Hand-over note: generator hire firm, site visit

The customer hires out generators and UPS sets and has to prove them under load before and after each hire. They want a three-phase resistive load bank, air-cooled, that one person can cable up and run. We expect to sell about 100 a year.

**Load**
- 1000 kW within 5% at 400 V, 50 Hz, run for hours on end.
- Any lower load to be settable within 10 kW.

**Connections**
- Sources have a fault level of up to 25 kA, cleared in 0.2 s. Each has its own breaker with an undervoltage release that we may use.
- Their cables are 240 mm², with a bend radius of 175 mm. They bolt to DIN 43673 bar ends, size 100 for the poles and 40 for the earth.
- Fans and controls must run from a 400 V, 32 A outlet.

**Place**
- Outdoors, in rain, up to 45 °C. Switchgear to IP54.
- Units stand in rows with people walking between them. No hot air at anyone, and no live, hot or turning part within reach of a 12 mm test finger.
- If cooling fails, the load must drop by itself.

**Handling**
- At most 1.8 m wide (depot door), 2.0 m deep (tail lift) and 2.25 m high.
- At most 1600 kg.
- Trucks with forks 1.2 m long and at least 100 mm wide must lift it from any side. Sometimes it goes by crane.

**Money**
- Works cost of 16,000 euros at most. They have a cheaper offer for a unit with coarser steps.

**Who makes it**
- We do our own machining, wiring, coating, welding and sheet work. Regular suppliers cover castings, mouldings, extrusions, technical ceramics, springs, cut insulation, circuit boards and catalogue electrical gear.

# The design

**What a megawatt asks for**

1000 kW at 400 V is 1443 A a line. All of it leaves as hot air. With an 80 K rise, 1,000,000 / (1.13 × 1007 × 80) gives 11 m³/s.

A cooler 60 K rise needs a third more air and, by the cube law, 2.4 times the fan power. I estimate 480 Pa for the path, so 11 m³/s takes 5.3 kW of air power. The cooler version takes 12.5 kW, or about 21 kW of shaft power at 60% efficiency. A 32 A outlet can't give that. So it is 80 K, and 125 °C exhaust on a 45 °C day.

**Which way the air goes**

Blowing it out sideways makes a lower machine, but sends 125 °C air at people in the next row. So air enters low through louvres on three sides and leaves through the top.

The fans sit below the resistors, where their motors stay in cool air. Four 500 mm fans with 2.2 kW motors hang in a 2 × 2 pattern under a steel deck. A perforated diffuser spreads the jets. Its holes are 40 mm square over the jets and 47 mm elsewhere.

**Where the switchgear goes**

The hot chamber needs the full 1600 width and the switchgear needs 410 of depth. Side by side they make 2010 mm, which breaks the width limit one way round and the depth limit the other. So the switchgear lies across the front, walled off by a bulkhead, and the cabinet stays 1750 deep.

**Ribbon for the bulk, tubes for the fine steps**

Finned tubes are bought ready-made, but 1000 kW takes 300 of 3.33 kW. At 18 to a tray that is 17 trays instead of 11. With a 56 mm pitch, the machine would be 2.34 m high, over the limit, and the tubes would eat into the cost.

Open nickel-chromium ribbon, 25.4 × 0.5, carries the large steps. Three zigzags in series are 17.7 m and 1.6 Ω hot: 231² / 1.6 = 33.3 kW a phase, 100 kW a tray. There are nine such trays, and one of half-width ribbon for 50 kW. One tray of 18 finned tubes gives steps of 20, 20, 5 and 5 kW.

The top ribbons give off 36 kW/m². At 72 W/m²K that puts them 500 K over the air round them, about 630 °C at 45 °C ambient. Mica combs, good for 700 °C, hold the loops with room to grow. Steatite bushes insulate the terminals.

A tray frame 100 K hotter than its duct grows about 1.9 mm over its 1120 length. Each tray is therefore held at the rear only, and has 3 mm free in front.

Each ribbon tray's star point floats, so the neutral return serves only the fine steps: 72 A at most.

**Carrying 1443 A**

Copper bars of 101.6 × 9.5 carry the line current at 1.5 A/mm². The three phase bars are stepped 65 mm in depth and 40 mm in height, so every fuse can be reached from the front. Each large tray has three 200 A fuses and a contactor. The input pads lean 30° toward the cable entries, so that 240 mm² cables can sweep up to them at their radius of 175.

Each phase passes the upper bulkhead in its own column of holes, up to 1368 A (9 × 144 + 72). A magnetic sheet would heat up there, so the bulkhead is 304 stainless.

For earth faults, 25,000 × √0.2 / 143 asks for 78 mm² of copper. The bonds are 95 mm².

**Dropping the load**

An incoming breaker for 1443 A is the dearest single device I could add, and the source already has one. I left it out for cost, but if a contactor welds shut and the source's release isn't wired up, that tray heats on with no air. So a trip relay locks out every load step until current flows through that release. A release of about 5 W draws 20 mA at 230 V and 200 mA at 24 V, and the relay can be set from 3 to 500 mA. A contactor left stuck by an earlier hire would still heat its tray if the next source came on without the trip line, so a stuck contactor must sound the buzzer. That takes an auxiliary contact on each of the 14 load contactors and inputs on the step board to read them, and this circuit is to be worked out. A safety relay drops the contactors of all load steps on lost airflow, hot exhaust, overvoltage, an open flap or the stop button. Its second contact is for the undervoltage release of the source's breaker.

**Keeping rain and fingers out**

The roof over the switchgear is seam welded. Panels lie on tapped steel lips. Where they seal, foam is squeezed from 3 to 2 mm, and collars round the screws stop it being crushed further. Folded ribs keep the panel edges straight. Two filter fans cool the compartment. Rain that falls into the hot chamber drains through the floor. Outlet slots and gaps in the fan guards are 11 mm. The outlet screens themselves get as hot as the exhaust, and a hand can reach them over the edge at 2 m. A rim that stays cool must fence them off within the 2.25 m; its height, its drag on the air and its clearance from the crane's slings are to be worked out.

Two flaps give access to the terminals and hold themselves open on notched stays.

**Forks that don't reach across**

The far skid channel is about 1.55 m away from the side and 1.7 m from the front. Forks of 1.2 m miss both. So the fork troughs cross, and an 8 mm plate roofs each crossing. At 1.3 t, up to 88% of the weight rests on two fork tips: 12.8 × 0.88 / 2 = 5.6 kN each. The tips reach the far crossings from any side. Threaded sockets in the four posts take eye bolts for the crane.

**How a hundred a year is made**

Dies don't pay for sheet parts at this volume. These are laser cut or punched, then folded. The frame is sawn tube, welded and powder coated as one. Lips are tapped after welding, when distortion is over. The duct and trays are 304, because paint wouldn't last there. The panels outside are painted mild steel, which costs less. Steatite bushes are the exception: 60 a machine is 6000 a year in two shapes, enough for pressing tools.

Fans, fuses, contactors, current transformers, breakers, probes, hinges, locks and filter units are bought.

**Putting it together**

1. Weld, tap and coat the frame with deck, floor and roof.
2. Lower the duct in from above, and bolt the fans up from below.
3. Fit the upper bulkhead and the probes.
4. Build the trays on a bench and slide them in from the rear.
5. Hang the door and fit the operator plate.
6. Build the switchgear on one plate, slide it in from the left on two rails, and wire up.
7. Close the hatch behind the trays, fit screens, panels and flaps, then test.

**Check against the brief**

The model doesn't have the alarm for a stuck contactor or the outlet's rim yet, and can't be released without both.

- 1000 kW within 5%: to be tested. The steps add up to 1000 kW.
- Any load within 10 kW: met on nominal values, as the steps combine to every multiple of 10 kW. The real resistances are to be tested.
- Size: met as drawn. 1624 of 1800 wide over the filter grilles, about 1770 of 2000 deep over the door handle and rear screws, 2003 of 2250 high without the rim.
- 1600 kg: to be weighed. The estimate is 1300 kg.
- Forks from any side: they reach. The lift is to be tested.
- Crane: to be tested.
- One person to cable up and run it: to be tried with 240 mm² cables.
- Rain on the open trays: it drains, but their insulation when wet is to be tested.
- 32 A outlet: met when running, at about 20 A. One contactor starts all four fans, at some 7 × 18.4 = 129 A. Whether the outlet's breaker rides that out is to be worked out and tested; if not, the fans need separate contactors, to start in turn.
- Bar ends: met. The pads have the four DIN 43673 holes, 50 × 40 apart, and the earth bar its two, 40 apart. The cables' sweep up to them is to be tested.
- 25 kA for 0.2 s: met for the earth bonds. The phase bars and their supports are to be tested.
- 45 °C for hours: to be tested, and the margins are thin. With a source 5% high the top ribbons come near 690 °C, against 700 for the mica. If they test hotter, those trays need ribbon with more surface. The airflow rests on estimated losses.
- Hot air: met for the exhaust, which leaves upward at 2 m. The switch compartment's cooling air leaves through filters in the left side, up to head height. How warm it gets is to be worked out from the switchgear's losses and the filter fans' flow.
- IP54 and test finger: not met at the hot outlet screens, the rest to be tested. On the long side panels the foam keeps only about 0.7 of its 1.0 mm squeeze between screws; if water gets past, each long edge needs a fifth screw.
- Load drops when cooling fails: not met behind a contactor that was already stuck when a source is hooked up with no trip line, else to be tested. So is the trip relay's setting, on the customer's own breakers.
- 16,000 euros: not costed. Ribbon instead of tubes, painted steel outside, no sheet dies and no incoming breaker all serve it.

One weakness stays even with the lock-out: if a contactor welds shut, only the source's breaker can make the trays dead. The trip line must therefore be wired at every hook-up. The alarm only warns, so this stays open: the customer is to be asked whether his breakers can be kept from closing without that line. If not, the unit needs an incoming breaker.

design.py (build123d, millimetres) builds the pieces and their assembly, and ends with product, the parts list, where each made piece names the folder of its shop programs. Its other words: bodies: what moves as one, the first standing still; joins: how the copies of a body hold; joints: a tree, each at 0 in the pose drawn; holds_by: the pair that keeps a setting, or hand, or load; stops: copies that meet at the end of a range; loops: pins that close a linkage; cables: drawn only; order: each copy with the way it comes from, and how far; show: about six seconds of the product at work; yearly: how many are made in a year; spec: the ratings, loads, sizes and flows of such a product; drives: what moves each axis; tools: tool points with their payload; harnesses: wires and cables with their ends, holds and runs, cut to length. Part 1 of 7:

FILE: design.py
"""Three-phase resistive load bank, 1000 kW at 400 V. x = 0 is the middle, y = 0 the front face, z = 0 the floor."""
from collections import defaultdict
from contextlib import contextmanager
from math import dist, radians, tan

from build123d import *


WIDTH, DEPTH, HEIGHT = 1600, 1750, 2000
HALF = WIDTH / 2
THIN, SHEET, MEDIUM, THICK, PLATE = 1.52, 1.9, 2.66, 3.04, 4.76  # stock gauges
CLEAR = {3: 3.4, 4: 4.5, 5: 5.5, 6: 6.6, 8: 9, 10: 11, 12: 13.5}  # ISO 273 clearance holes
COARSE = {5: 5.8, 6: 7, 8: 10}  # its coarse series, where a panel meets a welded frame
STANDOFF_HOLE, SENSOR_HOLE = 4.2, 12.5  # for M3 standoffs and M12 sensors
CLINCH_HOLE, WELD_NUT_HOLE = {4: 5.4, 6: 8.7}, {8: 10.5, 12: 14.8}  # the second after DIN 929
PITCH = {3: 0.5, 4: 0.7, 5: 0.8, 6: 1, 8: 1.25, 10: 1.5, 12: 1.75, 20: 2.5}  # ISO 261 coarse threads
TAP_DRILL = {3: 2.5, 4: 3.3, 5: 4.2, 6: 5, 8: 6.8, 10: 8.5, 12: 10.2, 20: 17.5}
DRILL_POINT, CHAMFER, CORNER_GAP = 0.3, 1, 0.2  # length of a 118 degree point in diameters; on turned edges; at a welded corner

# Skid
SKID_H, SKID_FLANGE = 140, 50
POCKET_W, POCKET_H, POCKET_R = 280, 90, 5
END_POCKET, SIDE_POCKET = 250, 325  # from the middle of each face
SKID_SPAN = DEPTH - 2 * SKID_FLANGE
FLOOR_Z, FLOOR_GAP = SKID_H - MEDIUM, 2
GUIDE_W, GUIDE_Z = 296, 21
GUIDE_H = FLOOR_Z - GUIDE_Z
FORK_PLATE_T, FORK_PLATE_L, FORK_PLATE_Z = 7.94, 400, (SKID_H + POCKET_H) / 2  # roofs each crossing, level with the pockets' tops
DRAIN_D, DRAINS = 10, [(x, y) for x in (-650, 650) for y in (0, 720)]
EARTH_BOLT_X, EARTH_BOLT_Z = (-25, 595), 65

# Frame
POST, RAIL, SILL_H, HEAD_H, TUBE_WALL, TUBE_R = 63.5, 50.8, 76.2, 95.25, 3, 6
LIGHT_WALL, LIGHT_R = 1.2, 3  # of the small tubes
CAP_T = 6.35
POST_L = HEIGHT - CAP_T - SKID_H
POST_Z = SKID_H + POST_L / 2
SOCKET_D, SOCKET_L, SOCKET_SPIGOT, SOCKET_THREAD, SOCKET_DRILLED = 38.1, 52, 31.8, 32, 40  # M20 for a DIN 580 eye bolt
VENT_D, VENT_Z = 10, 1953
WELD_VENT_D, WELD_VENT_INSET = 4, 60  # lets the air out of a tube that is welded shut
INNER = HALF - POST
SILL_TOP, HEAD_LOW = SKID_H + SILL_H, HEIGHT - HEAD_H
FRONT_RAIL_Z, SIDE_RAIL_Z = 1095, 995
UPRIGHT_Y = 410
CHAMBER_Y = UPRIGHT_Y + POST
LIP, LIP_T = 25.4, 6.35  # tapped flat bar that the panels lie on
HINGE_PAD_L, PLUG_WELD_D = 700, 10  # the same bar inside the hinge post
BOSS_D, BOSS_L = 19.05, 25

# Openings of the frame: width, height, screws in each upright edge, screws between the corners of each level edge
UPPER_FRONT = (INNER - RAIL / 2, HEAD_LOW - FRONT_RAIL_Z - RAIL / 2, 3, 1)
LOWER_FRONT = (2 * INNER, FRONT_RAIL_Z - RAIL / 2 - SILL_TOP, 3, 2)
NARROW_SIDE = (UPRIGHT_Y - POST, HEAD_LOW - SILL_TOP, 4, 0)
UPPER_SIDE = (DEPTH - POST - CHAMBER_Y, HEAD_LOW - SIDE_RAIL_Z - RAIL / 2, 3, 1)
LOWER_SIDE = (UPPER_SIDE[0], SIDE_RAIL_Z - RAIL / 2 - SILL_TOP, 3, 1)
UPPER_REAR = (2 * INNER, UPPER_SIDE[1], 3, 2)
LOWER_REAR = (2 * INNER, LOWER_SIDE[1], 3, 2)
UPPER_BULKHEAD = (2 * INNER, UPPER_FRONT[1], 5, 8)
DOOR_X = INNER - UPPER_FRONT[0] / 2
UPPER_FRONT_Z, LOWER_FRONT_Z = HEAD_LOW - UPPER_FRONT[1] / 2, SILL_TOP + LOWER_FRONT[1] / 2
UPPER_SIDE_Z, LOWER_SIDE_Z = HEAD_LOW - UPPER_SIDE[1] / 2, SILL_TOP + LOWER_SIDE[1] / 2
NARROW_Y, NARROW_Z = POST + NARROW_SIDE[0] / 2, SILL_TOP + NARROW_SIDE[1] / 2
CHAMBER_MID = CHAMBER_Y + UPPER_SIDE[0] / 2
PANEL_GAP, SCREW_INSET = 2, 14
GASKET_T, GASKET_SET, GASKET_W = 3, 2, 22  # free and squeezed
ROOF_LAP, BULKHEAD_Y = 15, 433
STIFFENER_L, STIFFENER_PITCH, STIFFENER_W, STIFFENER_H, STIFFENER_FOOT = 680, 440, 40, 14, 16
EDGE_RIB_FOOT, EDGE_RIB_H, EDGE_RIB_INSET = 16, 22, 29
PANEL_PIN_D, PANEL_PIN_L, PANEL_PIN_PLAY = 10, 30, 0.4

# Louvres and filter units
LOUVRE_L, LOUVRE_LOW, LOUVRE_HIGH = 1070, 292, 688
REAR_LOUVRE_L, REAR_BLADES = 1330, 11
BLADES, BLADE_PITCH, BLADE_LIP = 7, 52, 8
BLADE_SLOPE, BLADE_TAIL, CHEEK_FOOT, CHEEK_DEPTH, CHEEK_LAP = 35, 16, 20, 82, 10
SLATS, SLAT_PITCH = 14, 16
GRILLE, GRILLE_H, GRILLE_Z, GRILLE_CUTOUT = 255, 12, (1340, 1705), 223
FILTER_RIM, FILTER_DEPTH, MAT, MAT_T = 249, 12, 216, 15
FILTER_FAN_D, FILTER_FAN_DEPTH = 172, 80

# Door, flaps and their fittings
REBATE, LEAF_GAP = 22, 2.5
LEAF_SEAL_T, LEAF_SEAL_SET, FLAP_SEAL_W, FLAP_SEAL_BELOW = 8, 5, 15, 5.5  # free, squeezed, wide, and past the flap's lower edge
LEAF_DEPTH = REBATE - LEAF_SEAL_SET
HINGE, HINGE_T, HINGE_HOLE = 76, 8, 22
DOOR_AXIS_X, DOOR_HINGE_V = INNER - LEAF_GAP / 2, 308
HANDLE_X, HANDLE_Z, HANDLE_L, HANDLE_W, HANDLE_DROP = 155, 1575, 180, 36, 65
LOCK_BARREL, HANDLE_SCREWS, DOOR_STIFFENER_X = 22, [(0, -30), (0, -135)], 210
ENTRY_LOW, FLAP_LOW, FLAP_TOP, GROMMET_Z, LATCH_Z = 272, 392, 813, 333, 480
ENTRY_Z, ENTRY_H = (ENTRY_LOW + FLAP_TOP) / 2, FLAP_TOP - ENTRY_LOW
FLAP_H = FLAP_TOP - LEAF_GAP - FLAP_LOW
FLAP_Z, FLAP_AXIS_Z = FLAP_LOW + FLAP_H / 2, FLAP_TOP - LEAF_GAP / 2
WIDE = dict(x=-192, w=685, hinge=251, holes=4, pitch=137, hole=92, grommet=105, switch_side=1)
NARROW = dict(x=422, w=310, hinge=97, holes=3, pitch=55, hole=38, grommet=48, switch_side=-1)
FLAP_T, ENTRY_BORDER, FLAP_SWITCH_INSET, FLAP_SWITCH_NOSE, FLAP_SWITCH_TAIL = MEDIUM, 20, 42, 17, 33  # flaps, entry plates and their panel are of one gauge
LATCH_W, LATCH_LOW, LATCH_EAVE, LATCH_PEAK = 142, -57, 56, 102
DISH_W, DISH_H, DISH_DEPTH, DISH_R, DISH_WALL = 106, 86, 18, 10, 1.5
LATCH_STUDS = [(x, y) for x in (-62, 62) for y in (-46, 40)]
SPINDLE_D, SQUARE, CAM_W, CAM_REACH, CAM_LAP = 14, 8, 24, 45, 15
RAMP_L, RAMP_ANGLE = 12, 15  # a cam's leading wing
KEEPER, KEEPER_T, KEEPER_Z = 31.75, 6.35, LATCH_Z - CAM_REACH + CAM_LAP  # rolled angle behind each entry plate
LOCK_EAR_W, LOCK_EAR_ROOT = 70, 200
DOOR_CAM_DEPTH, FLAP_CAM_DEPTH = REBATE + LIP_T, REBATE + FLAP_T + KEEPER_T
SQUARE_L = PLATE - 0.2

# Flap stays. Both pivots are given by their drop below the hinge line.
FLAP_OPEN, STAY_FLAP_DROP, STAY_FRAME_DROP, STAY_INSET = 130, 150, 230, 36
STAY_W, STAY_SLOT, STAY_NOTCH, STAY_NOTCH_ANGLE = 26, 8.4, 9, 110
STAY_LUG_L, STAY_LUG_HOLE, RIB_T, RIB_H, RIB_FLAT = 195, 22, 6.35, 33, 24
PIVOT_D, PIVOT_L, PIVOT_THREAD = 8, 6, 9  # DIN 923 M6x6
STAY_PIVOT = Vector(0, HINGE_T + FLAP_T + STAY_LUG_HOLE, -STAY_FLAP_DROP)
STAY_PIN = Vector(0, STAY_PIVOT.Y + REBATE, -STAY_FRAME_DROP)
STAY_LUG_V = FLAP_AXIS_Z - STAY_FRAME_DROP - KEEPER_Z - STAY_LUG_L / 2
STAY_SHUT, STAY_OPEN = ((STAY_PIN - STAY_PIVOT.rotate(Axis.X, -turn)).length for turn in (0, FLAP_OPEN))

# Earthing. A strap runs along each hinge line, so that it twists rather than bends.
EARTH_STUD_L, EARTH_SEAT_D, EARTH_SEAT_T, RING_T = 16, 14, 2, 1
STRAP_INSET, STRAP_SPAN, DOOR_STRAP_Z, FLAP_STRAP_Z = 45, 220, 1400, 750
UPPER_STRAP_INSET, SIDE_STUD_AT, OPERATOR_STUD_AT = 62, (170, 1080), (230, 32.5)
FRAME_STUD_DEPTH, UPPER_STRAP_Z, LEFT_STRAP_Y, LEFT_STRAP_Z, DUCT_STUD_AT, RAIL_STUD_Y = 32, 1300, 135, 400, (1200, 1070), 1350

# Fans and deck. At 11 m3/s the path takes an estimated 480 Pa: louvres 80, guards 40, jets 145, diffuser 45, trays 45, screens 125.
# That is 60% of the motors' 8.8 kW; 1000 kW warms this air by 80 K.
FAN_D, FAN_L, FAN_FLANGE, FAN_FLANGE_T = 500, 320, 570, 4
FAN_CIRCLE, FAN_HOLES, FAN_HOLE, FAN_SCREWS = 541, range(0, 360, 30), 9.5, (30, 150, 210, 330)
FAN_X, FAN_Y = 345, (1388, 812)
FANS = [(x, y) for y in FAN_Y for x in (-FAN_X, FAN_X)]
MOTOR_D, MOTOR_TOP, MOTOR_L, FAN_SHAFT, FAN_WALL, FAN_FLARE = 176, -95, 215, 24, 3, 16
FAN_GLAND, FAN_TURN = (0, -FAN_D / 2 - 28, -210), 60  # the terminal boxes are turned toward the cable tray
FAN_BOSS, FAN_BOSS_D = (0, -FAN_D / 2 - 10, -100), 24  # over the terminal box, for the fan's own airflow switch
FAN_STRUTS = (45, 135)  # degrees; the switch's stem stands midway between two struts, clear of their wakes
DECK_Z = SIDE_RAIL_Z + RAIL / 2
DECK_TOP = DECK_Z + PLATE
BEARER_X, BEARER_L = 695, DEPTH - CHAMBER_Y - 2 * RAIL
BEARER_Y = DEPTH - RAIL - BEARER_L / 2
DECK_SCREW_V = (-480, 0, 480)
DECK_SCREWS = [(x, v) for x in (-BEARER_X, BEARER_X) for v in DECK_SCREW_V]
NEUTRAL_HOLE = (60, 560)
FINGER_SLOT, SLOT_PITCH = 11, 13.5
GUARD_RINGS, GUARD_SPOKE, GUARD_FEET = 19, 8, range(0, 360, 60)

# Duct
DUCT_W, DUCT_L, DUCT_FLANGE, DUCT_TOP = 1360, 1196, 27, HEIGHT - 8
DUCT_H = DUCT_TOP - DECK_TOP
DUCT_Z, DUCT_FRONT, DUCT_REAR = DECK_TOP + DUCT_H / 2, CHAMBER_MID - DUCT_L / 2, CHAMBER_MID + DUCT_L / 2
DUCT_WALL_W = DUCT_W + 2 * DUCT_FLANGE
HATCH_H = 824
HATCH_Z, HEADER_H = DECK_TOP + 1 + HATCH_H / 2, DUCT_H - HATCH_H - 2
HATCH_SCREWS = [(x, v) for x in (-BEARER_X, BEARER_X) for v in (-370, 0, 370)]
HATCH_FLANGE, HATCH_RIB_FOOT, HATCH_RIB_L, HATCH_LAP = 40, 18, DUCT_W - 10, 20
HATCH_TOP_SCREWS = [(k * BEARER_X / 2, (HATCH_H - HATCH_LAP) / 2) for k in (-1, 0, 1)]
SCREENS, SCREEN_PITCH, SCREEN_SCREW_U, SCREEN_SCREW_V = 3, 490, 170, DUCT_L / 2 - 14
SCREEN_SCREWS = [(u, v) for u in (-SCREEN_SCREW_U, SCREEN_SCREW_U) for v in (-SCREEN_SCREW_V, SCREEN_SCREW_V)]
SCREEN_SLOTS, SCREEN_ROWS, SCREEN_SLOT_L, SCREEN_WEB, SCREEN_BEAM = 84, 5, 87, 6, 30
DIFFUSER_L, DIFFUSER_FLANGE, DIFFUSER_RIB_FOOT, DIFFUSER_Z = DUCT_L - 2, 30, 18, DECK_TOP + 130
DIFFUSER_Y = DUCT_FRONT + DIFFUSER_L / 2
DIFFUSER_HOLE, JET_HOLE, DIFFUSER_PITCH, DIFFUSER_HOLES = 47, 40, 51, (8, 22)  # under each column of ribbons
PROBE_Z, THERMOCOUPLE_X, PROBE_HEAD, PROBE_STEM, EXHAUST_STEM = 1865, 520, 40, 150, 250  # a thermostat stands over each column
SHIELD_W, SHIELD_H, SHIELD_L, SHIELD_DROP, SHIELD_TAB = 30, 16, 220, 13, 18
BULKHEAD_GROMMET_X, BULKHEAD_GROMMET_Z, INTAKE_PROBE_X = (-30, 30, 90, 150), 280, 300  # left and right fans, neutral return, airflow switches
SEAL_T, SEAL_GRIP, SEAL_LIP, SEAL_LAND = 1.5, 0.5, 4, 8  # rubber round the terminals, where they pass the upper bulkhead

# Resistor trays. Three ribbons in series are 17.7 m of 25.4 x 0.5: 1.6 ohm hot, 33.3 kW at 231 V. Each tray's star point floats.
TRAYS, TRAY_LOW, TRAY_PITCH, TRAY_H, FRONT_FLANGE, REAR_FLANGE, TRAY_RAIL_EAR = 11, 1240, 56, 50, 11, 14, 22
TRAY_END_PLAY, TRAY_SIDE_PLAY = 3, 5  # a tray runs hotter than the duct: it is held at the rear, and grows forward and sideways on its runners
TRAY_W = DUCT_W - 2 * TRAY_SIDE_PLAY
TRAY_Z = [TRAY_LOW + k * TRAY_PITCH for k in range(TRAYS)]  # fine steps, 50 kW, then 9 x 100 kW
TRAY_Y = DUCT_FRONT + TRAY_END_PLAY + FRONT_FLANGE
TRAY_RAIL_X, TRAY_EARTH_X = 670, 658
COLUMNS = (-442, 0, 442)  # L1, L2, L3
PROBE_X = (*COLUMNS, THERMOCOUPLE_X)
RIBBON_T, RIBBON_W, HALF_RIBBON_W, RIBBON_LEG, RIBBON_PITCH, RIBBON_BENDS, RIBBON_LAP, RIBBONS = 0.5, 25.4, 12.7, 380, 26, 14, 20, 3
RIBBON_STEP = RIBBON_BENDS * RIBBON_PITCH + RIBBON_T
BUSH_D, BUSH_BORE, BUSH_L, COLLAR_L, SPIGOT_D, SPIGOT_L, BUSH_HOLE = 24, 10.5, 70, 12, 16, 10, 28
COLLAR_D, SPIGOT_AF, BUSH_PLAY = 28, 14, 0.5
RIBBON_Y = COLLAR_L + THIN + RIBBON_T / 2
TRAY_L = 2 * RIBBON_Y + RIBBONS * RIBBON_STEP - RIBBON_T
COMB_X, COMB_T, COMB_H, COMB_TAB_H, COMB_TAB_L, COMB_HOOK, COMB_TOOTH_W, COMB_TOOTH_H = 192, 4, 50, 34, FRONT_FLANGE, 3, 18, 6
COMBS_X, MICA_PLAY = [x + side * COMB_X for x in COLUMNS for side in (-1, 1)], 0.3
CROSS_TIE_Y, CROSS_TIE_LOW, CROSS_TIE_H, CROSS_TIE_LAP = RIBBON_PITCH / 2, -29, 15, 5.5  # from the middle of a tray
CROSS_TIE_END, CROSS_TIE_TAB_L, CROSS_TIE_TAB_H, CROSS_TIE_TAB_V = 16, 7, 12, -12
STUD_OFFSET, STUD_D, STUD_AF, STUD_HEAD, STUD_POCKET, STUD_L, STUD_THREAD, STUD_NUT = -35, 10, 15.875, 5, 4, 107, 32, 8.4
STUD_SEAT = STUD_HEAD - COLLAR_L  # the floor of the collar's pocket
LUG_Y = TRAY_Y - THIN - BUSH_L - STUD_D / 4 - STUD_NUT  # the face of the inner nut
STUD_X = [x + STUD_OFFSET for x in COLUMNS]
STAR_L, STAR_SLOT = 2 * (COMBS_X[-1] + 10), 3
GRIP_X, GRIP_W, GRIP_H = 580, 80, 28
TUBE_D, FIN_D, FIN_PITCH, TUBE_HOLE, TUBE_FRONT, TUBE_REAR = 12.7, 30, 20, 15, 85, 23
TUBE_PITCH, TUBE_GLAND, TUBE_GLAND_L = 70, 16, 11
TUBE_X = [x + (k - 2.5) * TUBE_PITCH for x in COLUMNS for k in range(6)]
NEUTRAL_Y = TRAY_L + TUBE_REAR + THICK
STACK_Z, STACK_H = (TRAY_Z[0] + TRAY_Z[-1]) / 2, TRAY_Z[-1] - TRAY_Z[0]
RUNNER_L, RUNNER_LEG, RETAINER_LEG, RETAINER_HOLE, RETAINER_V = 1128, 20, 28, 17, 250
RUNNER_Z = [z - TRAY_H / 2 + (TRAY_PITCH - THIN) / 2 for z in TRAY_Z[::2]]
RETAINER_Y = TRAY_Y + TRAY_L + REAR_FLANGE
EARTH_STRIP_Y, EARTH_STRIP_LEG, EARTH_STRIP_HOLE, EARTH_FINGER_L, EARTH_FINGER_W, EARTH_FINGER_HOLE = TRAY_Y + TRAY_L + THIN, 44, 30, 34, 38, 9
STRIP_SCREW_Y = {-1: RETAINER_Y + RETAINER_HOLE, 1: EARTH_STRIP_Y + EARTH_STRIP_HOLE}  # in the left and the right wall

# Switchgear. "out" is measured forward from the gear plate.
GEAR_W, GEAR_LOW, GEAR_HIGH, GEAR_FLANGE, GEAR_SHELF = 1536, 330, 1196, 23, 44
GEAR_Y, GEAR_Z = UPRIGHT_Y - BOSS_L - THICK, (GEAR_LOW + GEAR_HIGH) / 2
BRANCH_PITCH, POLE_PITCH = 105, 32
BRANCH_X = [(k - 6.5) * BRANCH_PITCH for k in range(11)]  # 9 x 100 kW, 50 kW, feeder of the fine steps
GEAR_BOSSES = [(x, z) for x in (-753, 753) for z in (370, 1160)] + [(k * BRANCH_PITCH, FRONT_RAIL_Z) for k in (-2, 4)]
GEAR_COLLAR = 2  # drawn behind each M5 thread
CONTACTOR_Z, CONTACTOR_TAB_V, CONTACTOR_TAB_OUT, CONTACTOR_SCREWS = 1090, -65, 64, [(-35, -81), (35, 81)]
LINK_W, LINK_T, LINK_R, LINK_JOG_Z, LINK_END = 19.05, 7.938, 10, 995, 9.5
BAR_W, BAR_T, BAR_EDGE, BAR_PITCH, BAR_STEP, BAR_LOW = 101.6, 9.525, 2.5, 65, 40, 730
BAR_X, BAR_L = -150, 1170
BAR_OUT = [CONTACTOR_TAB_OUT + LINK_T + k * BAR_PITCH for k in (2, 1, 0)]  # front faces of L1, L2, L3
BAR_Z = [BAR_LOW + BAR_W / 2 + k * BAR_STEP for k in range(3)]
FUSE_V, FUSE_CENTRES, FUSE_TAG = 38, 78, 2  # DIN 43653 size 000
INPUT_X = [WIDE["x"] + (k - 1.5) * WIDE["pitch"] for k in range(4)]
INPUT_OUT = BAR_OUT[1] - BAR_T
KNEE_Z, PAD_L, PAD_TILT = 568, 88, 30  # the pads lean toward the grommets, so that 240 mm2 cables sweep up to them at a radius of 175
PAD_HOLES, PAD_ACROSS = (20, 60), 50  # DIN 43673 bar end 100
LAP_V, LAP_TOP, INPUT_JOG_Z, INPUT_R, NEUTRAL_TOP, NEUTRAL_LUG_Z = (-32, 6), 25, 695, 12, 670, 650
STANDOFF_Z, STANDOFF_H, CT_Z, CT_H, CT_DEPTH, CT_WINDOW, CT_SCREW_L = 590, 50, 645, 32, 68, (103, 31), 40
CT_MIDDLE = CT_WINDOW[1] / 2 - BAR_T  # the set screw draws the window's rear wall onto the bar
BRIDGE_H, BRIDGE_L, BRIDGE_W, BRIDGE_FOOT = INPUT_OUT - BAR_T - STANDOFF_H, 610, 90, 27
BRIDGE_SCREWS = [(u, v) for u in (-288, 288) for v in (-60, 60)]
SUPPORT_X = [k * BRANCH_PITCH for k in (-5, 0, 4)]
SUPPORT_T, SUPPORT_H, SUPPORT_OUT, SUPPORT_SCREW_V, SUPPORT_TAPPED = 12.7, 230, 252, 85, 14
BRACKET, BRACKET_T, BRACKET_HOLE, BRACKET_FOOT_V = 38.1, 6.35, 23, 55
SHROUD_T, SHROUD_R, SHROUD_HIGH, SHROUD_END, SHROUD_BACK, SHROUD_SCREW_OUT = 2, 3, 1050, BAR_L / 2 + 8, 11, 170
SHROUD_LOW, SHROUD_OUT, SHROUD_CLEAR = BAR_Z[1] - SUPPORT_H / 2 - SHROUD_T, SUPPORT_OUT + SHROUD_T, 7
SHROUD_Z, SHROUD_SCREW_V = (SHROUD_LOW + SHROUD_HIGH) / 2, -60
SHROUD_SCREWS = [(x - BAR_X, BAR_Z[1] + SHROUD_SCREW_V - SHROUD_Z) for x in SUPPORT_X]
FUSE_COVER_LOW, FUSE_COVER_LAP, FUSE_COVER_GAP, FUSE_COVER_V = 800, 9, 1, (20, SUPPORT_SCREW_V)
FUSE_COVER_ENDS = {-1: BAR_X - BAR_L / 2, 1: SUPPORT_X[2] + FUSE_COVER_LAP}
FUSE_COVER_SCREWS = {side: [(SUPPORT_X[1], FUSE_COVER_V[side < 0]), *[(SUPPORT_X[1 + side], v) for v in FUSE_COVER_V]] for side in (-1, 1)}
COVER_W, COVER_LOW, COVER_FOOT, COVER_FOOT_W, COVER_SLOT = 552, 456, 19, 70, 14
COVER_SCREWS = [(side * (COVER_W / 2 + 11), 0) for side in (-1, 1)]
CONTACTOR_H, COIL_PITCH, MOUTH, MOUTH_DEPTH, CT_OUTLET = 108, 7, 12, 6, 12
TRANSFORMER_AT, TRANSFORMER_SCREWS = (600, 430), [(u, v) for u in (-61, 61) for v in (-60, 60)]
TRANSFORMER_U, TRANSFORMER_V, TRANSFORMER_OUT, TRANSFORMER_PITCH = 22, 12, 135, 12  # primary left, secondary right
SLING_X, SLING_Z, SLING_D, EAR_W, EAR_TOP, EAR_SLIT = 221, 1214, 20, 50, 1237.5, 5  # 400 above the mass centre of the equipped plate
SLIDE_RAIL, SLIDE_WALL, SLIDE_L, SLIDE_Y = 31.75, 1.5, 1540, (200, 352)  # their tops stand above the side lips
SLIDE_TOP = SILL_TOP + SLIDE_RAIL
FOOT_X, FOOT_W, FOOT_H, FOOT_REACH, FOOT_TOE, FOOT_HEEL, FOOT_FLANGE_LOW, FOOT_SCREW_V = 707, 44, 200, 190, 30, 60, 92, (112, 180)
FOOT_SCREWS = [(x, SLIDE_TOP + v) for x in (-FOOT_X, FOOT_X) for v in FOOT_SCREW_V]
FEEDER_POSTS = [(BRANCH_X[-1] + k * POLE_PITCH, CONTACTOR_Z + CONTACTOR_TAB_V) for k in (-1, 0, 1)]
FEEDER_POST_H, FEEDER_OUT = 60, CONTACTOR_TAB_OUT + LINK_T
FEEDER_WASHER_T = CONTACTOR_TAB_OUT - FEEDER_POST_H
FEEDER_CLEAT_AT, FEEDER_CLEAT_L, FEEDER_CLEAT_LEG = (BRANCH_X[-1], 1134), 104, 26
FEEDER_CLEAT_HOLE = 16  # from its web
FEEDER_CLEAT_SCREWS = [(u, FEEDER_CLEAT_HOLE) for u in (-POLE_PITCH / 2, POLE_PITCH / 2)]

# Protective earth. 25 kA for 0.2 s needs 78 mm2 of copper or 195 of steel: the bar has 363, both bonds 95, and the welded sill and skid over 700 each.
EARTH_BAR_AT, EARTH_BAR_L, EARTH_BAR_W, EARTH_BAR_T, EARTH_BAR_JOG = (-675, 400), 350, 38.1, 9.525, 230  # its left end
EARTH_BAR_HOLES = [25 + 55 * k for k in range(4)]  # the outer two hold it, the inner two take the bonds
EARTH_BAR_BOLTS = [(EARTH_BAR_AT[0] + u, EARTH_BAR_AT[1]) for u in EARTH_BAR_HOLES]
EARTH_BOSS_D, SILL_BOSS_X, PANEL_BOSS_AT = 31.75, -680, (-600, 400)
BOND_MM2, BOND_R, BOND_PALM, BOND_TIES = 95, 7.8, 14, (240, 170)
BOND_X = EARTH_BAR_AT[0] + sum(EARTH_BAR_HOLES[1:3]) / 2  # both run forward on one bridge, under the front slide rail

# Rail devices: width, height, depth, poles, height of the wire mouths over the rail
DIN_L, SHORT_DIN_L, DIN_H, RAIL_SCREW_INSET = 280, 200, 7.5, 15  # EN 60715, 35 x 7.5
MODULE, MOTOR_PITCH, FAN_TERMINAL_PITCH = 17.8, 45, 8
BREAKER, TWO_POLE, STARTER = (3 * MODULE, 88, 68, 3, 30), (2 * MODULE, 88, 68, 2, 30), (MOTOR_PITCH, 90, 78, 3, 44)
RAIL_UNITS = {"Small contactor": (45, 86, 88, 3, 44), "Breaker 10 A": BREAKER, "Breaker 40 A": BREAKER, "Auxiliary breaker": BREAKER, "Motor breaker": STARTER,
              "Primary breaker": TWO_POLE, "Control breaker": TWO_POLE, "Power supply": (40, 90, 100, 4, 44), "Voltage relay": (22.5, 90, 100, 3, 44),
              "Safety relay": (35, 90, 110, 6, 44), "Trip relay": (35, 90, 100, 6, 44), "Terminal block": (51, 66, 48, 5, 14), "Control terminal block": (84, 66, 48, 14, 14),
              "Fan terminal block": (16 * FAN_TERMINAL_PITCH, 66, 48, 16, 14), "Trip terminal block": (12, 66, 48, 2, 14)}
NOSE_H, NOSE_DEPTH, COMB_BODY, COMB_PIN_T, FEED_H, FEED_OUT, TERMINAL_SCREW_L = 45, 20, 6, 1.5, 26, 18, 16
COMB_FED = ("Breaker 10 A", "Breaker 40 A", "Motor breaker")
FINE_X = [586 + k * 3 * MODULE for k in range(-2, 3)]  # steps of 20, 5, 5 and 20 kW; measuring
FINE_BREAKERS = ["Breaker 40 A", "Breaker 10 A", "Breaker 10 A", "Breaker 40 A", "Breaker 10 A"]
MOTOR_X, AUXILIARY_X = [261 + k * MOTOR_PITCH for k in range(4)], 456
DIN_RAILS = [  # middle, length, and each device with its x
    ((FINE_X[2], 1115), DIN_L, [("Small contactor", x) for x in FINE_X[:4]]),
    ((FINE_X[2], 985), DIN_L, list(zip(FINE_BREAKERS, FINE_X))),
    ((621, 775), SHORT_DIN_L, [("Control terminal block", 570), ("Power supply", 638), ("Safety relay", 676), ("Voltage relay", 706)]),
    ((505, 570), DIN_L, [("Small contactor", MOTOR_X[-1]), ("Auxiliary breaker", AUXILIARY_X), ("Primary breaker", 502), ("Trip terminal block", 551),
                         ("Trip relay", 580), ("Control breaker", TRANSFORMER_AT[0] + TRANSFORMER_U)]),
    ((378, 425), DIN_L, [*[("Motor breaker", x) for x in MOTOR_X], ("Terminal block", AUXILIARY_X + 10)]),
    ((0, 420), SHORT_DIN_L, [("Fan terminal block", 0)]),
]

# Load leads: each rises from its contactor, turns back to a lane on the cable ladders, and runs level to its stud
LADDER_H, LADDER_FLANGE, LANE_PITCH, SHORT_LADDER = 45, 22, 16, 3
LADDERS = {"Short cable ladder-1": (-410, SHORT_LADDER), "Cable ladder-1": (-190, TRAYS - 1), "Cable ladder-2": (148, TRAYS - 1)}  # x, trays served from the top
LANE_Y = BULKHEAD_Y - LADDER_H - 6
CONTACTOR_CLAMP_V, CONTACTOR_CLAMP_OUT = 60, 63
TIE_BAR_W, TIE_BAR_FOOT, TIE_BAR_OUT = 19, 45, BULKHEAD_Y - GEAR_Y + CONTACTOR_CLAMP_OUT - 6
TIE_BARS = {"Tie bar": (1364, 6), "Upper tie bar": (1604, 3)}  # z, branches served from the left
LEAD_JOIN, LEAD_TIE, LEAD_LEAVE, LEAD_LUG, LEAD_DIRECT = 20, 50, 130, 55, 190  # after the rise: onto the lane, first tie; before the stud: off the lane, lug, no lane
LUG_PALM, LUG_T = 6, 3  # a tubular lug's palm reaches this much past a ring's, and is this thick
FEEDER_TURN_Z, FEEDER_LANE, FEEDER_TIE_Z = 1160, 150, 1020  # the fine steps' feeders turn over their cleat, and come down tied to the shroud's end

# Fan cables and neutral return
CABLE_TRAY_W, CABLE_TRAY_H, CABLE_TRAY_Z, CABLE_TRAY_TIES = 170, 25, SILL_TOP - 8, (580, 870, 1160, 1450)
FAN_LANES, FAN_POLES, NEUTRAL_LANE, AIR_LANE = (-16, 16, -32, 32), (4, 8, 0, 12), 48, 64
FAN_CABLE_D, FAN_CABLE_PAIR, RETURN_D, AIR_LOOM_D = 8, 11, 8.9, 4  # the bores of the sealing grommets
RETURN_R, CABLE_POST, CABLE_POST_T, CABLE_POST_TIES, NEUTRAL_TIE = 4.7, 25.4, 3, (820, 580, 340), (180, 500)
CABLE_POST_Y = 1635  # its face; its back stays 10 clear of the rear louvre slats
CONDUIT_R = 8.4
FAN_POST, FAN_POST_TIES, AIR_LOOM_TIE, FAN_CABLE_R = 19.05, (285, 430, 575, 720), 865, 4.2
FAN_POST_L = SIDE_RAIL_Z - RAIL / 2 - CABLE_TRAY_Z
TIE_MOUNT, TIE_MOUNT_H, TIE_MOUNT_Z = 28, 6, sum(GRILLE_Z) / 2

# Control wiring. Looms lie in slotted ducts, or are tied through pairs of holes and round flat bars.
WIREWAY_W, WIREWAY_H, WIREWAY_WALL, WIREWAY_PITCH, WIREWAY_SLOT, WIREWAY_L, SHORT_WIREWAY_L = 40, 60, 1.5, 17.5, 10.5, 490, 210
RISER_AT, GEAR_WIREWAY_Z = (746, 900), (868, 682)
GEAR_WIREWAY_X = RISER_AT[0] - (WIREWAY_W + SHORT_WIREWAY_L) / 2
OPERATOR_RISER_AT, OPERATOR_WIREWAY_V = (282.5, -55), (132, -80, -210)
OPERATOR_WIREWAY_U = OPERATOR_RISER_AT[0] - (WIREWAY_W + WIREWAY_L) / 2
GEAR_LANE, DEEP_LANE, HIGH_LANE = 36, 16, 44  # above a duct's floor
TIE_HOLE, TIE_SPAN, SHELF_OUT, DROP_X, FAN_LOOM_X, FAN_LOOM_Z = 5.5, 16, 24, 226, 130, 358
LEVEL_TIES = [(x, GEAR_WIREWAY_Z[1]) for x in (450, 300, 120, -170, -310)]
DROP_TIES, FAN_TIES = [(DROP_X, 600), (DROP_X, 430)], [(175, FAN_LOOM_Z), (FAN_LOOM_X, 425)]
COIL_TIES, TUBE_TIES = (690, 400, 105, -105, -315, -525), (280, -165)
BRIDGE_BAR_W, BRIDGE_BAR_T = 19.05, 6.35
LOOM_BRIDGES = [(DROP_X, 200), (755, 1204), (560, 1915)]  # over the floor, along the right side, under the roof
PROBE_BAR_Y, PROBE_TIES = 348, (400, 220, 50, -180, -390)
CLEAT_Y, CLEAT_H, CLEAT_W, CLEAT_FOOT = 110, 150, 50, 30
CLEAT_SLOT_L, CLEAT_SLOT_W, CLEAT_SLOT_V = 24, 9, -4
WIDE_CLEAT_Y, WIDE_CLEAT_H = 125, 182  # under the source's cables, where they rise toward the pads

# Operator plate
OPERATOR_W, OPERATOR_H, OPERATOR_Y = 640, 710, 75
BOX_INSET, BOX_DEPTH, BOX_LAP = 6, OPERATOR_Y - REBATE - LIP_T, 25
OPERATOR_SCREWS = [(u, v) for u in (-308, 308) for v in (-340, 0, 340)]
DEVICE_HOLE, METER_CUTOUT = 22.5, 92  # IEC 60947-5-1, IEC 61554
LAMP_V, STEP_V, BUTTON_V = 72, (-20, -140), -270  # each row lies 40 from its duct's wall: room for contact blocks of 30 x 47 and their ferrules
METER_AT, STOP_AT, MASTER_AT, BUZZER_AT, REMOTE_AT = (-160, 240), (210, BUTTON_V), (0, BUTTON_V), (210, LAMP_V), (-60, 240)
LAMPS_AT = [(u, LAMP_V) for u in (-210, -140, -70)]  # supply, fans, fault
BUTTONS_AT = [(u, BUTTON_V) for u, _ in LAMPS_AT]  # fan start, fan stop, reset
STEP_SWITCHES_AT = [(70 * k, v) for v in STEP_V for k in range(-3, 4)]
DEVICES_AT = [STOP_AT, MASTER_AT, BUZZER_AT, REMOTE_AT, *LAMPS_AT, *BUTTONS_AT, *STEP_SWITCHES_AT]
BOARD_AT, BOARD_W, BOARD_H, BOARD_T, BOARD_R, BOARD_POST = (110, 235), 240, 150, 1.6, 3, 12
BOARD_HOLES = [(u, v) for u in (-112, 0, 112) for v in (-67, 67)] + [(-112, 38)]
BOARD_POSTS = [(BOARD_AT[0] - u, BOARD_AT[1] + v) for u, v in BOARD_HOLES]  # the board faces aft
# Middles of the headers: step coils, fan coil, supply and trip chain, step switches, buttons and lamps, exhaust switches, thermocouple
BOARD_PLUGS = {"J1": (-108, -14), "J2": (-84, 66), "J3": (-32, -66), "J4": (39, -66), "J5": (91, -66), "J6": (-42, 66), "J7": (-18, 66)}
DEVICE_DEPTH, DEVICE_BLOCK, DEVICE_PITCH, METER_DEPTH = 56, 15, 4.5, 62
STOP_TRAVEL, STOP_TIER = 5, 7  # the stop button's two contacts lie one behind the other
METER_TERMINALS = {"amps": (-28, 4), "volts": (3, 4), "supply": (32, 2)}  # place and poles


# ---------------------------------------------------------------- Shared features

def spread(count, pitch):
    """Even places about 0."""
    return [(k - (count - 1) / 2) * pitch for k in range(count)]


def shifted(points, by):
    return [(u + by[0], v + by[1]) for u, v in points]


def drill(points, d, plane=Plane.XY, depth=None):
    """Holes square to a plane of the piece being built: through all, or depth to each side of it."""
    if points:
        with Locations(*[plane.location * Pos(*point) for point in points]):
            Cylinder(d / 2, 2 * (depth or HEIGHT), mode=Mode.SUBTRACT)


def block(w, h, z0, z1, at=(0, 0), r=0, mode=Mode.ADD):
    """A pad or pocket of w x h from z0 to z1."""
    with BuildSketch(Plane.XY.offset(z0)) as outline:
        with Locations(at):
            RectangleRounded(w, h, r) if r else Rectangle(w, h)
    extrude(outline.sketch, z1 - z0, mode=mode)


def disc(d, z0, z1, at=(0, 0), mode=Mode.ADD):
    """A round boss or bore from z0 to z1."""
    with Locations((*at, (z0 + z1) / 2)):
        Cylinder(d / 2, abs(z1 - z0), mode=mode)


def collars(points, d, t, high):
    """Holes with a collar drawn out behind a sheet whose face lies on z = 0."""
    with Locations(*[(*point, -t - high / 2) for point in points]):
        Cylinder((d + t) / 2, high)
    drill(points, d)


def hexagon(af, z0, z1, mode=Mode.ADD):
    with BuildSketch(Plane.XY.offset(z0)) as outline:
        RegularPolygon(af / 2, 6, major_radius=False)
    extrude(outline.sketch, z1 - z0, mode=mode)


def bent(points, t, r=None):
    """Section of a sheet of thickness t along a middle line, with inside radius r at each corner."""
    r, line = r or t, [Vector(*point) for point in points]
    ways = [(b - a).normalized() for a, b in zip(line, line[1:])]
    normals = [Vector(-way.Y, way.X) for way in ways]
    mitres = [normals[0], *[(a + b) / (1 + a.dot(b)) for a, b in zip(normals, normals[1:])], normals[-1]]
    left, right = ([point + mitre * side * t / 2 for point, mitre in zip(line, mitres)] for side in (1, -1))
    with BuildSketch() as section:
        Polygon(*[(point.X, point.Y) for point in right + left[::-1]], align=None)
        for k in range(1, len(line) - 1):
            inside, outside = (left, right) if ways[k - 1].cross(ways[k]).Z > 0 else (right, left)
            for corner, radius in ((inside[k], r), (outside[k], r + t)):
                fillet(section.vertices().sort_by_distance(corner)[0], radius)
    return section.sketch


def channel(w, depth, t):
    """Section of a U, w wide outside, its back on the first axis and its legs reaching to depth."""
    half, back = (w - t) / 2, t / 2 if depth > 0 else -t / 2
    return bent([(-half, depth), (-half, back), (half, back), (half, depth)], t)


def angle(a, b, t):
    """Section of a folded L with its outside corner at the origin."""
    u, v = (t / 2 if leg > 0 else -t / 2 for leg in (a, b))
    return bent([(a, v), (u, v), (u, b)], t)


def rolled_angle(leg, t):
    """Section of an equal angle with its heel at the origin."""
    with BuildSketch() as section:
        Polygon((0, 0), (leg, 0), (leg, t), (t, t), (t, leg), (0, leg), align=None)
    return section.sketch


def pan(w, h, depth, t):
    """A sheet with four folded edges and relieved corners; its outside face lies on z = 0."""
    extrude(Plane.XZ * channel(w, depth, t), h / 2 - 2 * t, both=True)
    extrude(Plane.YZ * channel(h, depth, t), w / 2 - 2 * t, both=True)


def tight_pan(w, h, depth, t):
    """A pan whose edges meet at the corners; these and their reliefs are welded shut, and the beads aren't drawn"""
    pan(w, h, depth, t)
    root, short = 2 * t if depth > 0 else -2 * t, 2 * (t + CORNER_GAP)
    for side in (-1, 1):
        block(t, h - short, root, depth, (side * (w - t) / 2, 0))
        block(w - short, t, root, depth, (0, side * (h - t) / 2))


def upright_screws(opening):
    _, h, count, _ = opening
    return spread(count, (h - 2 * SCREW_INSET) / (count - 1))


def level_screws(opening):
    w, _, _, count = opening
    return spread(count, (w - 2 * SCREW_INSET) / (count + 1))


def panel_screws(opening):
    u, v = opening[0] / 2 - SCREW_INSET, opening[1] / 2 - SCREW_INSET
    return [(side * u, at) for side in (-1, 1) for at in upright_screws(opening)] + [(at, side * v) for side in (-1, 1) for at in level_screws(opening)]


def flap_hinge_screws(entry, v):
    return [(side * entry["hinge"] + u, v) for side in (-1, 1) for u in (-HINGE_HOLE, HINGE_HOLE)]


def flap_switch_at(entry):
    return (entry["switch_side"] * (entry["w"] / 2 - FLAP_SWITCH_INSET), KEEPER_Z - ENTRY_BORDER + FLAP_SWITCH_INSET - ENTRY_Z)


DOOR_HINGE_SCREW_V = [side * DOOR_HINGE_V + v for side in (-1, 1) for v in (-HINGE_HOLE, HINGE_HOLE)]
HANDLE_AT = (HANDLE_X - DOOR_X, HANDLE_Z - UPPER_FRONT_Z)
ACROSS_BAR = spread(2, PAD_ACROSS)
PAD_FACE = Pos(0, 0, -BAR_T / 2) * Rot(-PAD_TILT, 0, 0) * Pos(0, -PAD_L, BAR_T / 2)  # the middle of a pad's end, from its knee


# ---------------------------------------------------------------- Skid

def skid_channel(length, pocket, bolts=()):
    with BuildPart() as part:
        extrude(Plane.YZ * channel(SKID_H, SKID_FLANGE, PLATE), length / 2, both=True)
        for u in (-pocket, pocket):
            block(POCKET_W, POCKET_H, 0, PLATE, (u, 0), POCKET_R, Mode.SUBTRACT)
        drill(bolts, WELD_NUT_HOLE[12])
    return part.part


def make_end_channel():
    return skid_channel(WIDTH, END_POCKET, [(x, EARTH_BOLT_Z - SKID_H / 2) for x in EARTH_BOLT_X])


def make_side_channel():
    return skid_channel(SKID_SPAN, SIDE_POCKET)


def fork_guide(length, crossings=()):
    """A trough that leads the fork; its legs carry the floor and the fork plates."""
    with BuildPart() as part:
        extrude(Plane.YZ * channel(GUIDE_W, GUIDE_H, THICK), length / 2, both=True)
        for u in crossings:
            for v in (-GUIDE_W / 2, GUIDE_W / 2):
                block(POCKET_W, 5 * THICK, 0, FORK_PLATE_Z - GUIDE_Z, (u, v), mode=Mode.SUBTRACT)
    return part.part


def make_long_fork_guide():
    return fork_guide(SKID_SPAN, (-SIDE_POCKET, SIDE_POCKET))


def make_outer_fork_guide():
    return fork_guide(HALF - SKID_FLANGE - END_POCKET - GUIDE_W / 2)


def make_middle_fork_guide():
    return fork_guide(2 * END_POCKET - GUIDE_W)


def make_fork_plate():
    """A fork of 1070 or more, from any side, lifts by the near channel and by this roof over the far crossing."""
    with BuildPart() as part:
        block(GUIDE_W - 2 * THICK, FORK_PLATE_L, 0, FORK_PLATE_T, r=5)
    return part.part


def make_floor():
    with BuildPart() as part:
        block(WIDTH - 2 * (SKID_FLANGE + FLOOR_GAP), SKID_SPAN - 2 * FLOOR_GAP, 0, MEDIUM)
        drill(DRAINS, DRAIN_D)
    return part.part


# ---------------------------------------------------------------- Frame

def tube(w, h, length, wall=TUBE_WALL, r=TUBE_R):
    """Hollow section along z, about its middle."""
    with BuildPart() as part:
        with BuildSketch():
            RectangleRounded(w, h, r)
            RectangleRounded(w - 2 * wall, h - 2 * wall, r - wall, mode=Mode.SUBTRACT)
        extrude(amount=length / 2, both=True)
    return part.part


def member(w, h, length):
    """A tube that is welded shut at both ends; the vent in its +x wall is turned to the inside of the cabinet."""
    with BuildPart() as part:
        add(tube(w, h, length))
        drill([(0, WELD_VENT_INSET - length / 2)], WELD_VENT_D, Plane.YZ.offset(w / 2), TUBE_WALL)
    return part.part


def post(screws=(), plug_welds=()):
    with BuildPart() as part:
        add(tube(POST, POST, POST_L))
        face = Plane.XZ.offset(POST / 2)
        drill([(0, VENT_Z - POST_Z)], VENT_D, face, TUBE_WALL)
        drill(screws, COARSE[6], face, TUBE_WALL)
        drill(plug_welds, PLUG_WELD_D, face, TUBE_WALL)
    return part.part


def make_corner_post():
    return post()


def make_hinge_post():
    u, middle = DOOR_AXIS_X + HINGE_HOLE - INNER - POST / 2, UPPER_FRONT_Z - POST_Z
    return post([(u, middle + v) for v in DOOR_HINGE_SCREW_V], [(u, middle + v) for v in (-DOOR_HINGE_V, DOOR_HINGE_V)])


def make_hinge_pad():
    with BuildPart() as part:
        block(LIP, HINGE_PAD_L, -LIP_T, 0)
        drill([(0, v) for v in DOOR_HINGE_SCREW_V], 6)
    return part.part


def make_post_cap():
    with BuildPart() as part:
        block(POST, POST, -CAP_T, 0, r=TUBE_R)
        drill([(0, 0)], SOCKET_SPIGOT + 0.4)
    return part.part


def make_lifting_socket():
    with BuildPart() as part:
        disc(SOCKET_D, -SOCKET_L, -CAP_T)
        disc(SOCKET_SPIGOT, -CAP_T, 0)
        chamfer(part.edges().sort_by(Axis.Z)[-1], CHAMFER)
        drill([(0, 0)], 20, depth=SOCKET_THREAD)
        drill([(0, 0)], TAP_DRILL[20], depth=SOCKET_DRILLED)
        with Locations((0, 0, -SOCKET_DRILLED)):
            Cone(0, TAP_DRILL[20] / 2, DRILL_POINT * TAP_DRILL[20], align=(Align.CENTER, Align.CENTER, Align.MAX), mode=Mode.SUBTRACT)
    return part.part


def make_cross_sill():
    return member(POST, SILL_H, 2 * INNER)


def make_side_sill():
    return member(POST, SILL_H, DEPTH - 2 * POST)


def make_cross_head():
    return member(POST, HEAD_H, 2 * INNER)


def make_side_head():
    return member(POST, HEAD_H, DEPTH - 2 * POST)


def make_upright():
    return member(POST, POST, NARROW_SIDE[1])


def make_cross_rail():
    return member(RAIL, RAIL, 2 * INNER)

def make_side_rail():
    return member(RAIL, RAIL, UPPER_SIDE[0])


def make_mullion():
    return member(RAIL, RAIL, UPPER_FRONT[1])


def make_deck_rail():
    return member(RAIL, RAIL, WIDTH - 2 * RAIL)


def make_middle_deck_bearer():
    return member(RAIL, RAIL, BEARER_L)


def make_deck_bearer():
    """Tapped for the duct in one with the deck, after welding."""
    with BuildPart() as part:
        add(make_middle_deck_bearer())
        drill([(0, CHAMBER_MID + v - BEARER_Y) for v in DECK_SCREW_V], 6, Plane.XZ.offset(-RAIL / 2), TUBE_WALL)
    return part.part


def boss(d, tapped):
    with BuildPart() as part:
        disc(d, 0, BOSS_L)
        chamfer(part.edges().sort_by(Axis.Z)[-1], CHAMFER / 2)
        drill([(0, 0)], tapped)
    return part.part


def make_boss():
    return boss(BOSS_D, 8)


def make_earth_boss():
    """Welded all round; its face is masked from the paint and seats a bond's lug."""
    return boss(EARTH_BOSS_D, 10)


def make_slide_rail():
    """Two lie across the side sills; the gear plate slides in along them on its feet, and stays on them."""
    return tube(SLIDE_RAIL, SLIDE_RAIL, SLIDE_L, SLIDE_WALL, LIGHT_R)


def lip(length, tapped):
    with BuildPart() as part:
        block(length, LIP, -LIP_T, 0, (0, LIP / 2))
        drill([(u, SCREW_INSET) for u in tapped], 6)
    return part.part


def upright_lip(opening):
    return lip(opening[1], upright_screws(opening))


def level_lip(opening):
    return lip(opening[0] - 2 * LIP, level_screws(opening))


def make_upper_front_lip():
    return upright_lip(UPPER_FRONT)


def make_lock_lip():
    """Its ear reaches out from the mullion to the door's cam."""
    half, middle, reach = UPPER_FRONT[1] / 2, -HANDLE_AT[1], HANDLE_X - RAIL / 2 - CAM_REACH + CAM_LAP
    ear = [(middle + u, v) for u, v in ((LOCK_EAR_ROOT / 2, LIP), (LOCK_EAR_W / 2, reach), (-LOCK_EAR_W / 2, reach), (-LOCK_EAR_ROOT / 2, LIP))]
    with BuildPart() as part:
        with BuildSketch() as outline:
            Polygon((-half, 0), (half, 0), (half, LIP), *ear, (-half, LIP), align=None)
            fillet(outline.vertices().sort_by(Axis.X)[2:-2], 10)
        extrude(amount=-LIP_T)
    return part.part


def make_lower_front_lip():
    return upright_lip(LOWER_FRONT)


def make_tall_lip():
    return upright_lip(NARROW_SIDE)


def make_upper_side_lip():
    return upright_lip(UPPER_SIDE)


def make_lower_side_lip():
    return upright_lip(LOWER_SIDE)


def make_half_cross_lip():
    return level_lip(UPPER_FRONT)


def make_cross_lip():
    return level_lip(LOWER_FRONT)


def make_bulkhead_upright_lip():
    return upright_lip(UPPER_BULKHEAD)


def make_bulkhead_cross_lip():
    return level_lip(UPPER_BULKHEAD)


def make_short_lip():
    return level_lip(NARROW_SIDE)


def make_long_side_lip():
    return level_lip(UPPER_SIDE)


def loom_bar(length):
    with BuildPart() as part:
        Box(BRIDGE_BAR_W, length, BRIDGE_BAR_T)
    return part.part


def make_loom_bridge():
    return loom_bar(UPRIGHT_Y - POST)


def make_probe_loom_bar():
    return loom_bar(2 * INNER)


def make_cable_post():
    """An angle between the cable tray and the middle deck bearer; the neutral return is tied to it, clear of the fans' intakes."""
    with BuildPart() as part:
        extrude(rolled_angle(CABLE_POST, CABLE_POST_T), SIDE_RAIL_Z - CABLE_TRAY_Z)
    return part.part


def make_fan_cable_post():
    """Stands on the cable tray between two fans; their cables are tied to its sides, clear of the intakes."""
    with BuildPart() as part:
        add(Pos(0, 0, FAN_POST_L / 2) * tube(FAN_POST, FAN_POST, FAN_POST_L, LIGHT_WALL, LIGHT_R))
        drill([(0, 2 * WELD_VENT_D)], WELD_VENT_D, Plane.XZ.offset(-FAN_POST / 2), LIGHT_WALL)  # vents and drains it
    return part.part


def cleat_rail(entry, high, slope, side):
    """Stands on the floor behind the grommets, its web aft (side 1) or forward; each incoming cable is strapped to it through two slots."""
    middle, reach = Vector(0, high - MEDIUM / 2), Vector(side * CLEAT_W / 2, 0).rotate(Axis.Z, slope)
    line = [tuple(middle - reach), tuple(middle + reach), (reach.X, MEDIUM / 2), (reach.X + side * CLEAT_FOOT, MEDIUM / 2)]
    with BuildPart() as part:
        extrude(Plane.YZ * bent(line, MEDIUM), entry["holes"] * entry["pitch"] / 2, both=True)
        with BuildSketch(Plane(Pos(0, 0, middle.Y) * Rot(slope, 0, 0))):
            with GridLocations(entry["pitch"], 0, entry["holes"], 1), GridLocations(0.8 * entry["hole"], 0, 2, 1):
                with Locations((0, side * CLEAT_SLOT_V)):
                    SlotOverall(CLEAT_SLOT_L, CLEAT_SLOT_W, rotation=90)
        extrude(amount=MEDIUM, both=True, mode=Mode.SUBTRACT)
    return part.part


def make_wide_cleat_rail():
    return cleat_rail(WIDE, WIDE_CLEAT_H, PAD_TILT, -1)


def make_narrow_cleat_rail():
    return cleat_rail(NARROW, CLEAT_H, 0, 1)


def make_operator_box():
    with BuildPart() as part:
        pan(UPPER_FRONT[0] - 2 * BOX_INSET, UPPER_FRONT[1] - 2 * BOX_INSET, BOX_DEPTH, SHEET)
        block(OPERATOR_W - 2 * BOX_LAP, OPERATOR_H - 2 * BOX_LAP, 0, SHEET, r=8, mode=Mode.SUBTRACT)
        drill(OPERATOR_SCREWS, CLINCH_HOLE[4])
    return part.part


# ---------------------------------------------------------------- Panels, door and flaps; the outside face lies on z = 0

def panel(opening, t=SHEET):
    block(opening[0] - 2 * PANEL_GAP, opening[1] - 2 * PANEL_GAP, -t, 0, r=3)
    drill(panel_screws(opening), COARSE[6])


def plain_panel(opening):
    with BuildPart() as part:
        panel(opening)
    return part.part


def sealed_panel(opening, t=SHEET):
    """Its collars pass through the gasket, so that the screws clamp metal on metal and the foam keeps its squeeze."""
    panel(opening, t)
    collars(panel_screws(opening), COARSE[6], t, GASKET_SET)


def make_upper_front_panel():
    with BuildPart() as part:
        sealed_panel(UPPER_FRONT)
    return part.part


def make_upper_side_panel():
    return plain_panel(UPPER_SIDE)


def make_upper_rear_panel():
    return plain_panel(UPPER_REAR)


def make_roof_panel():
    """Laps the head tubes from above and is seam welded all round, so that rain runs off it."""
    with BuildPart() as part:
        block(2 * (INNER + ROOF_LAP), NARROW_SIDE[0] + 2 * ROOF_LAP, 0, MEDIUM, r=10)
    return part.part


def make_lower_front_panel():
    with BuildPart() as part:
        sealed_panel(LOWER_FRONT, FLAP_T)
        for entry in (WIDE, NARROW):
            block(entry["w"], ENTRY_H, -FLAP_T, 0, (entry["x"], ENTRY_Z - LOWER_FRONT_Z), 1, Mode.SUBTRACT)
            drill(shifted(flap_hinge_screws(entry, HINGE_HOLE), (entry["x"], FLAP_AXIS_Z - LOWER_FRONT_Z)), CLEAR[5])
    return part.part


def make_narrow_side_panel():
    with BuildPart() as part:
        sealed_panel(NARROW_SIDE)
        for z in GRILLE_Z:
            block(GRILLE_CUTOUT, GRILLE_CUTOUT, -SHEET, 0, (0, z - NARROW_Z), 1, Mode.SUBTRACT)
    return part.part
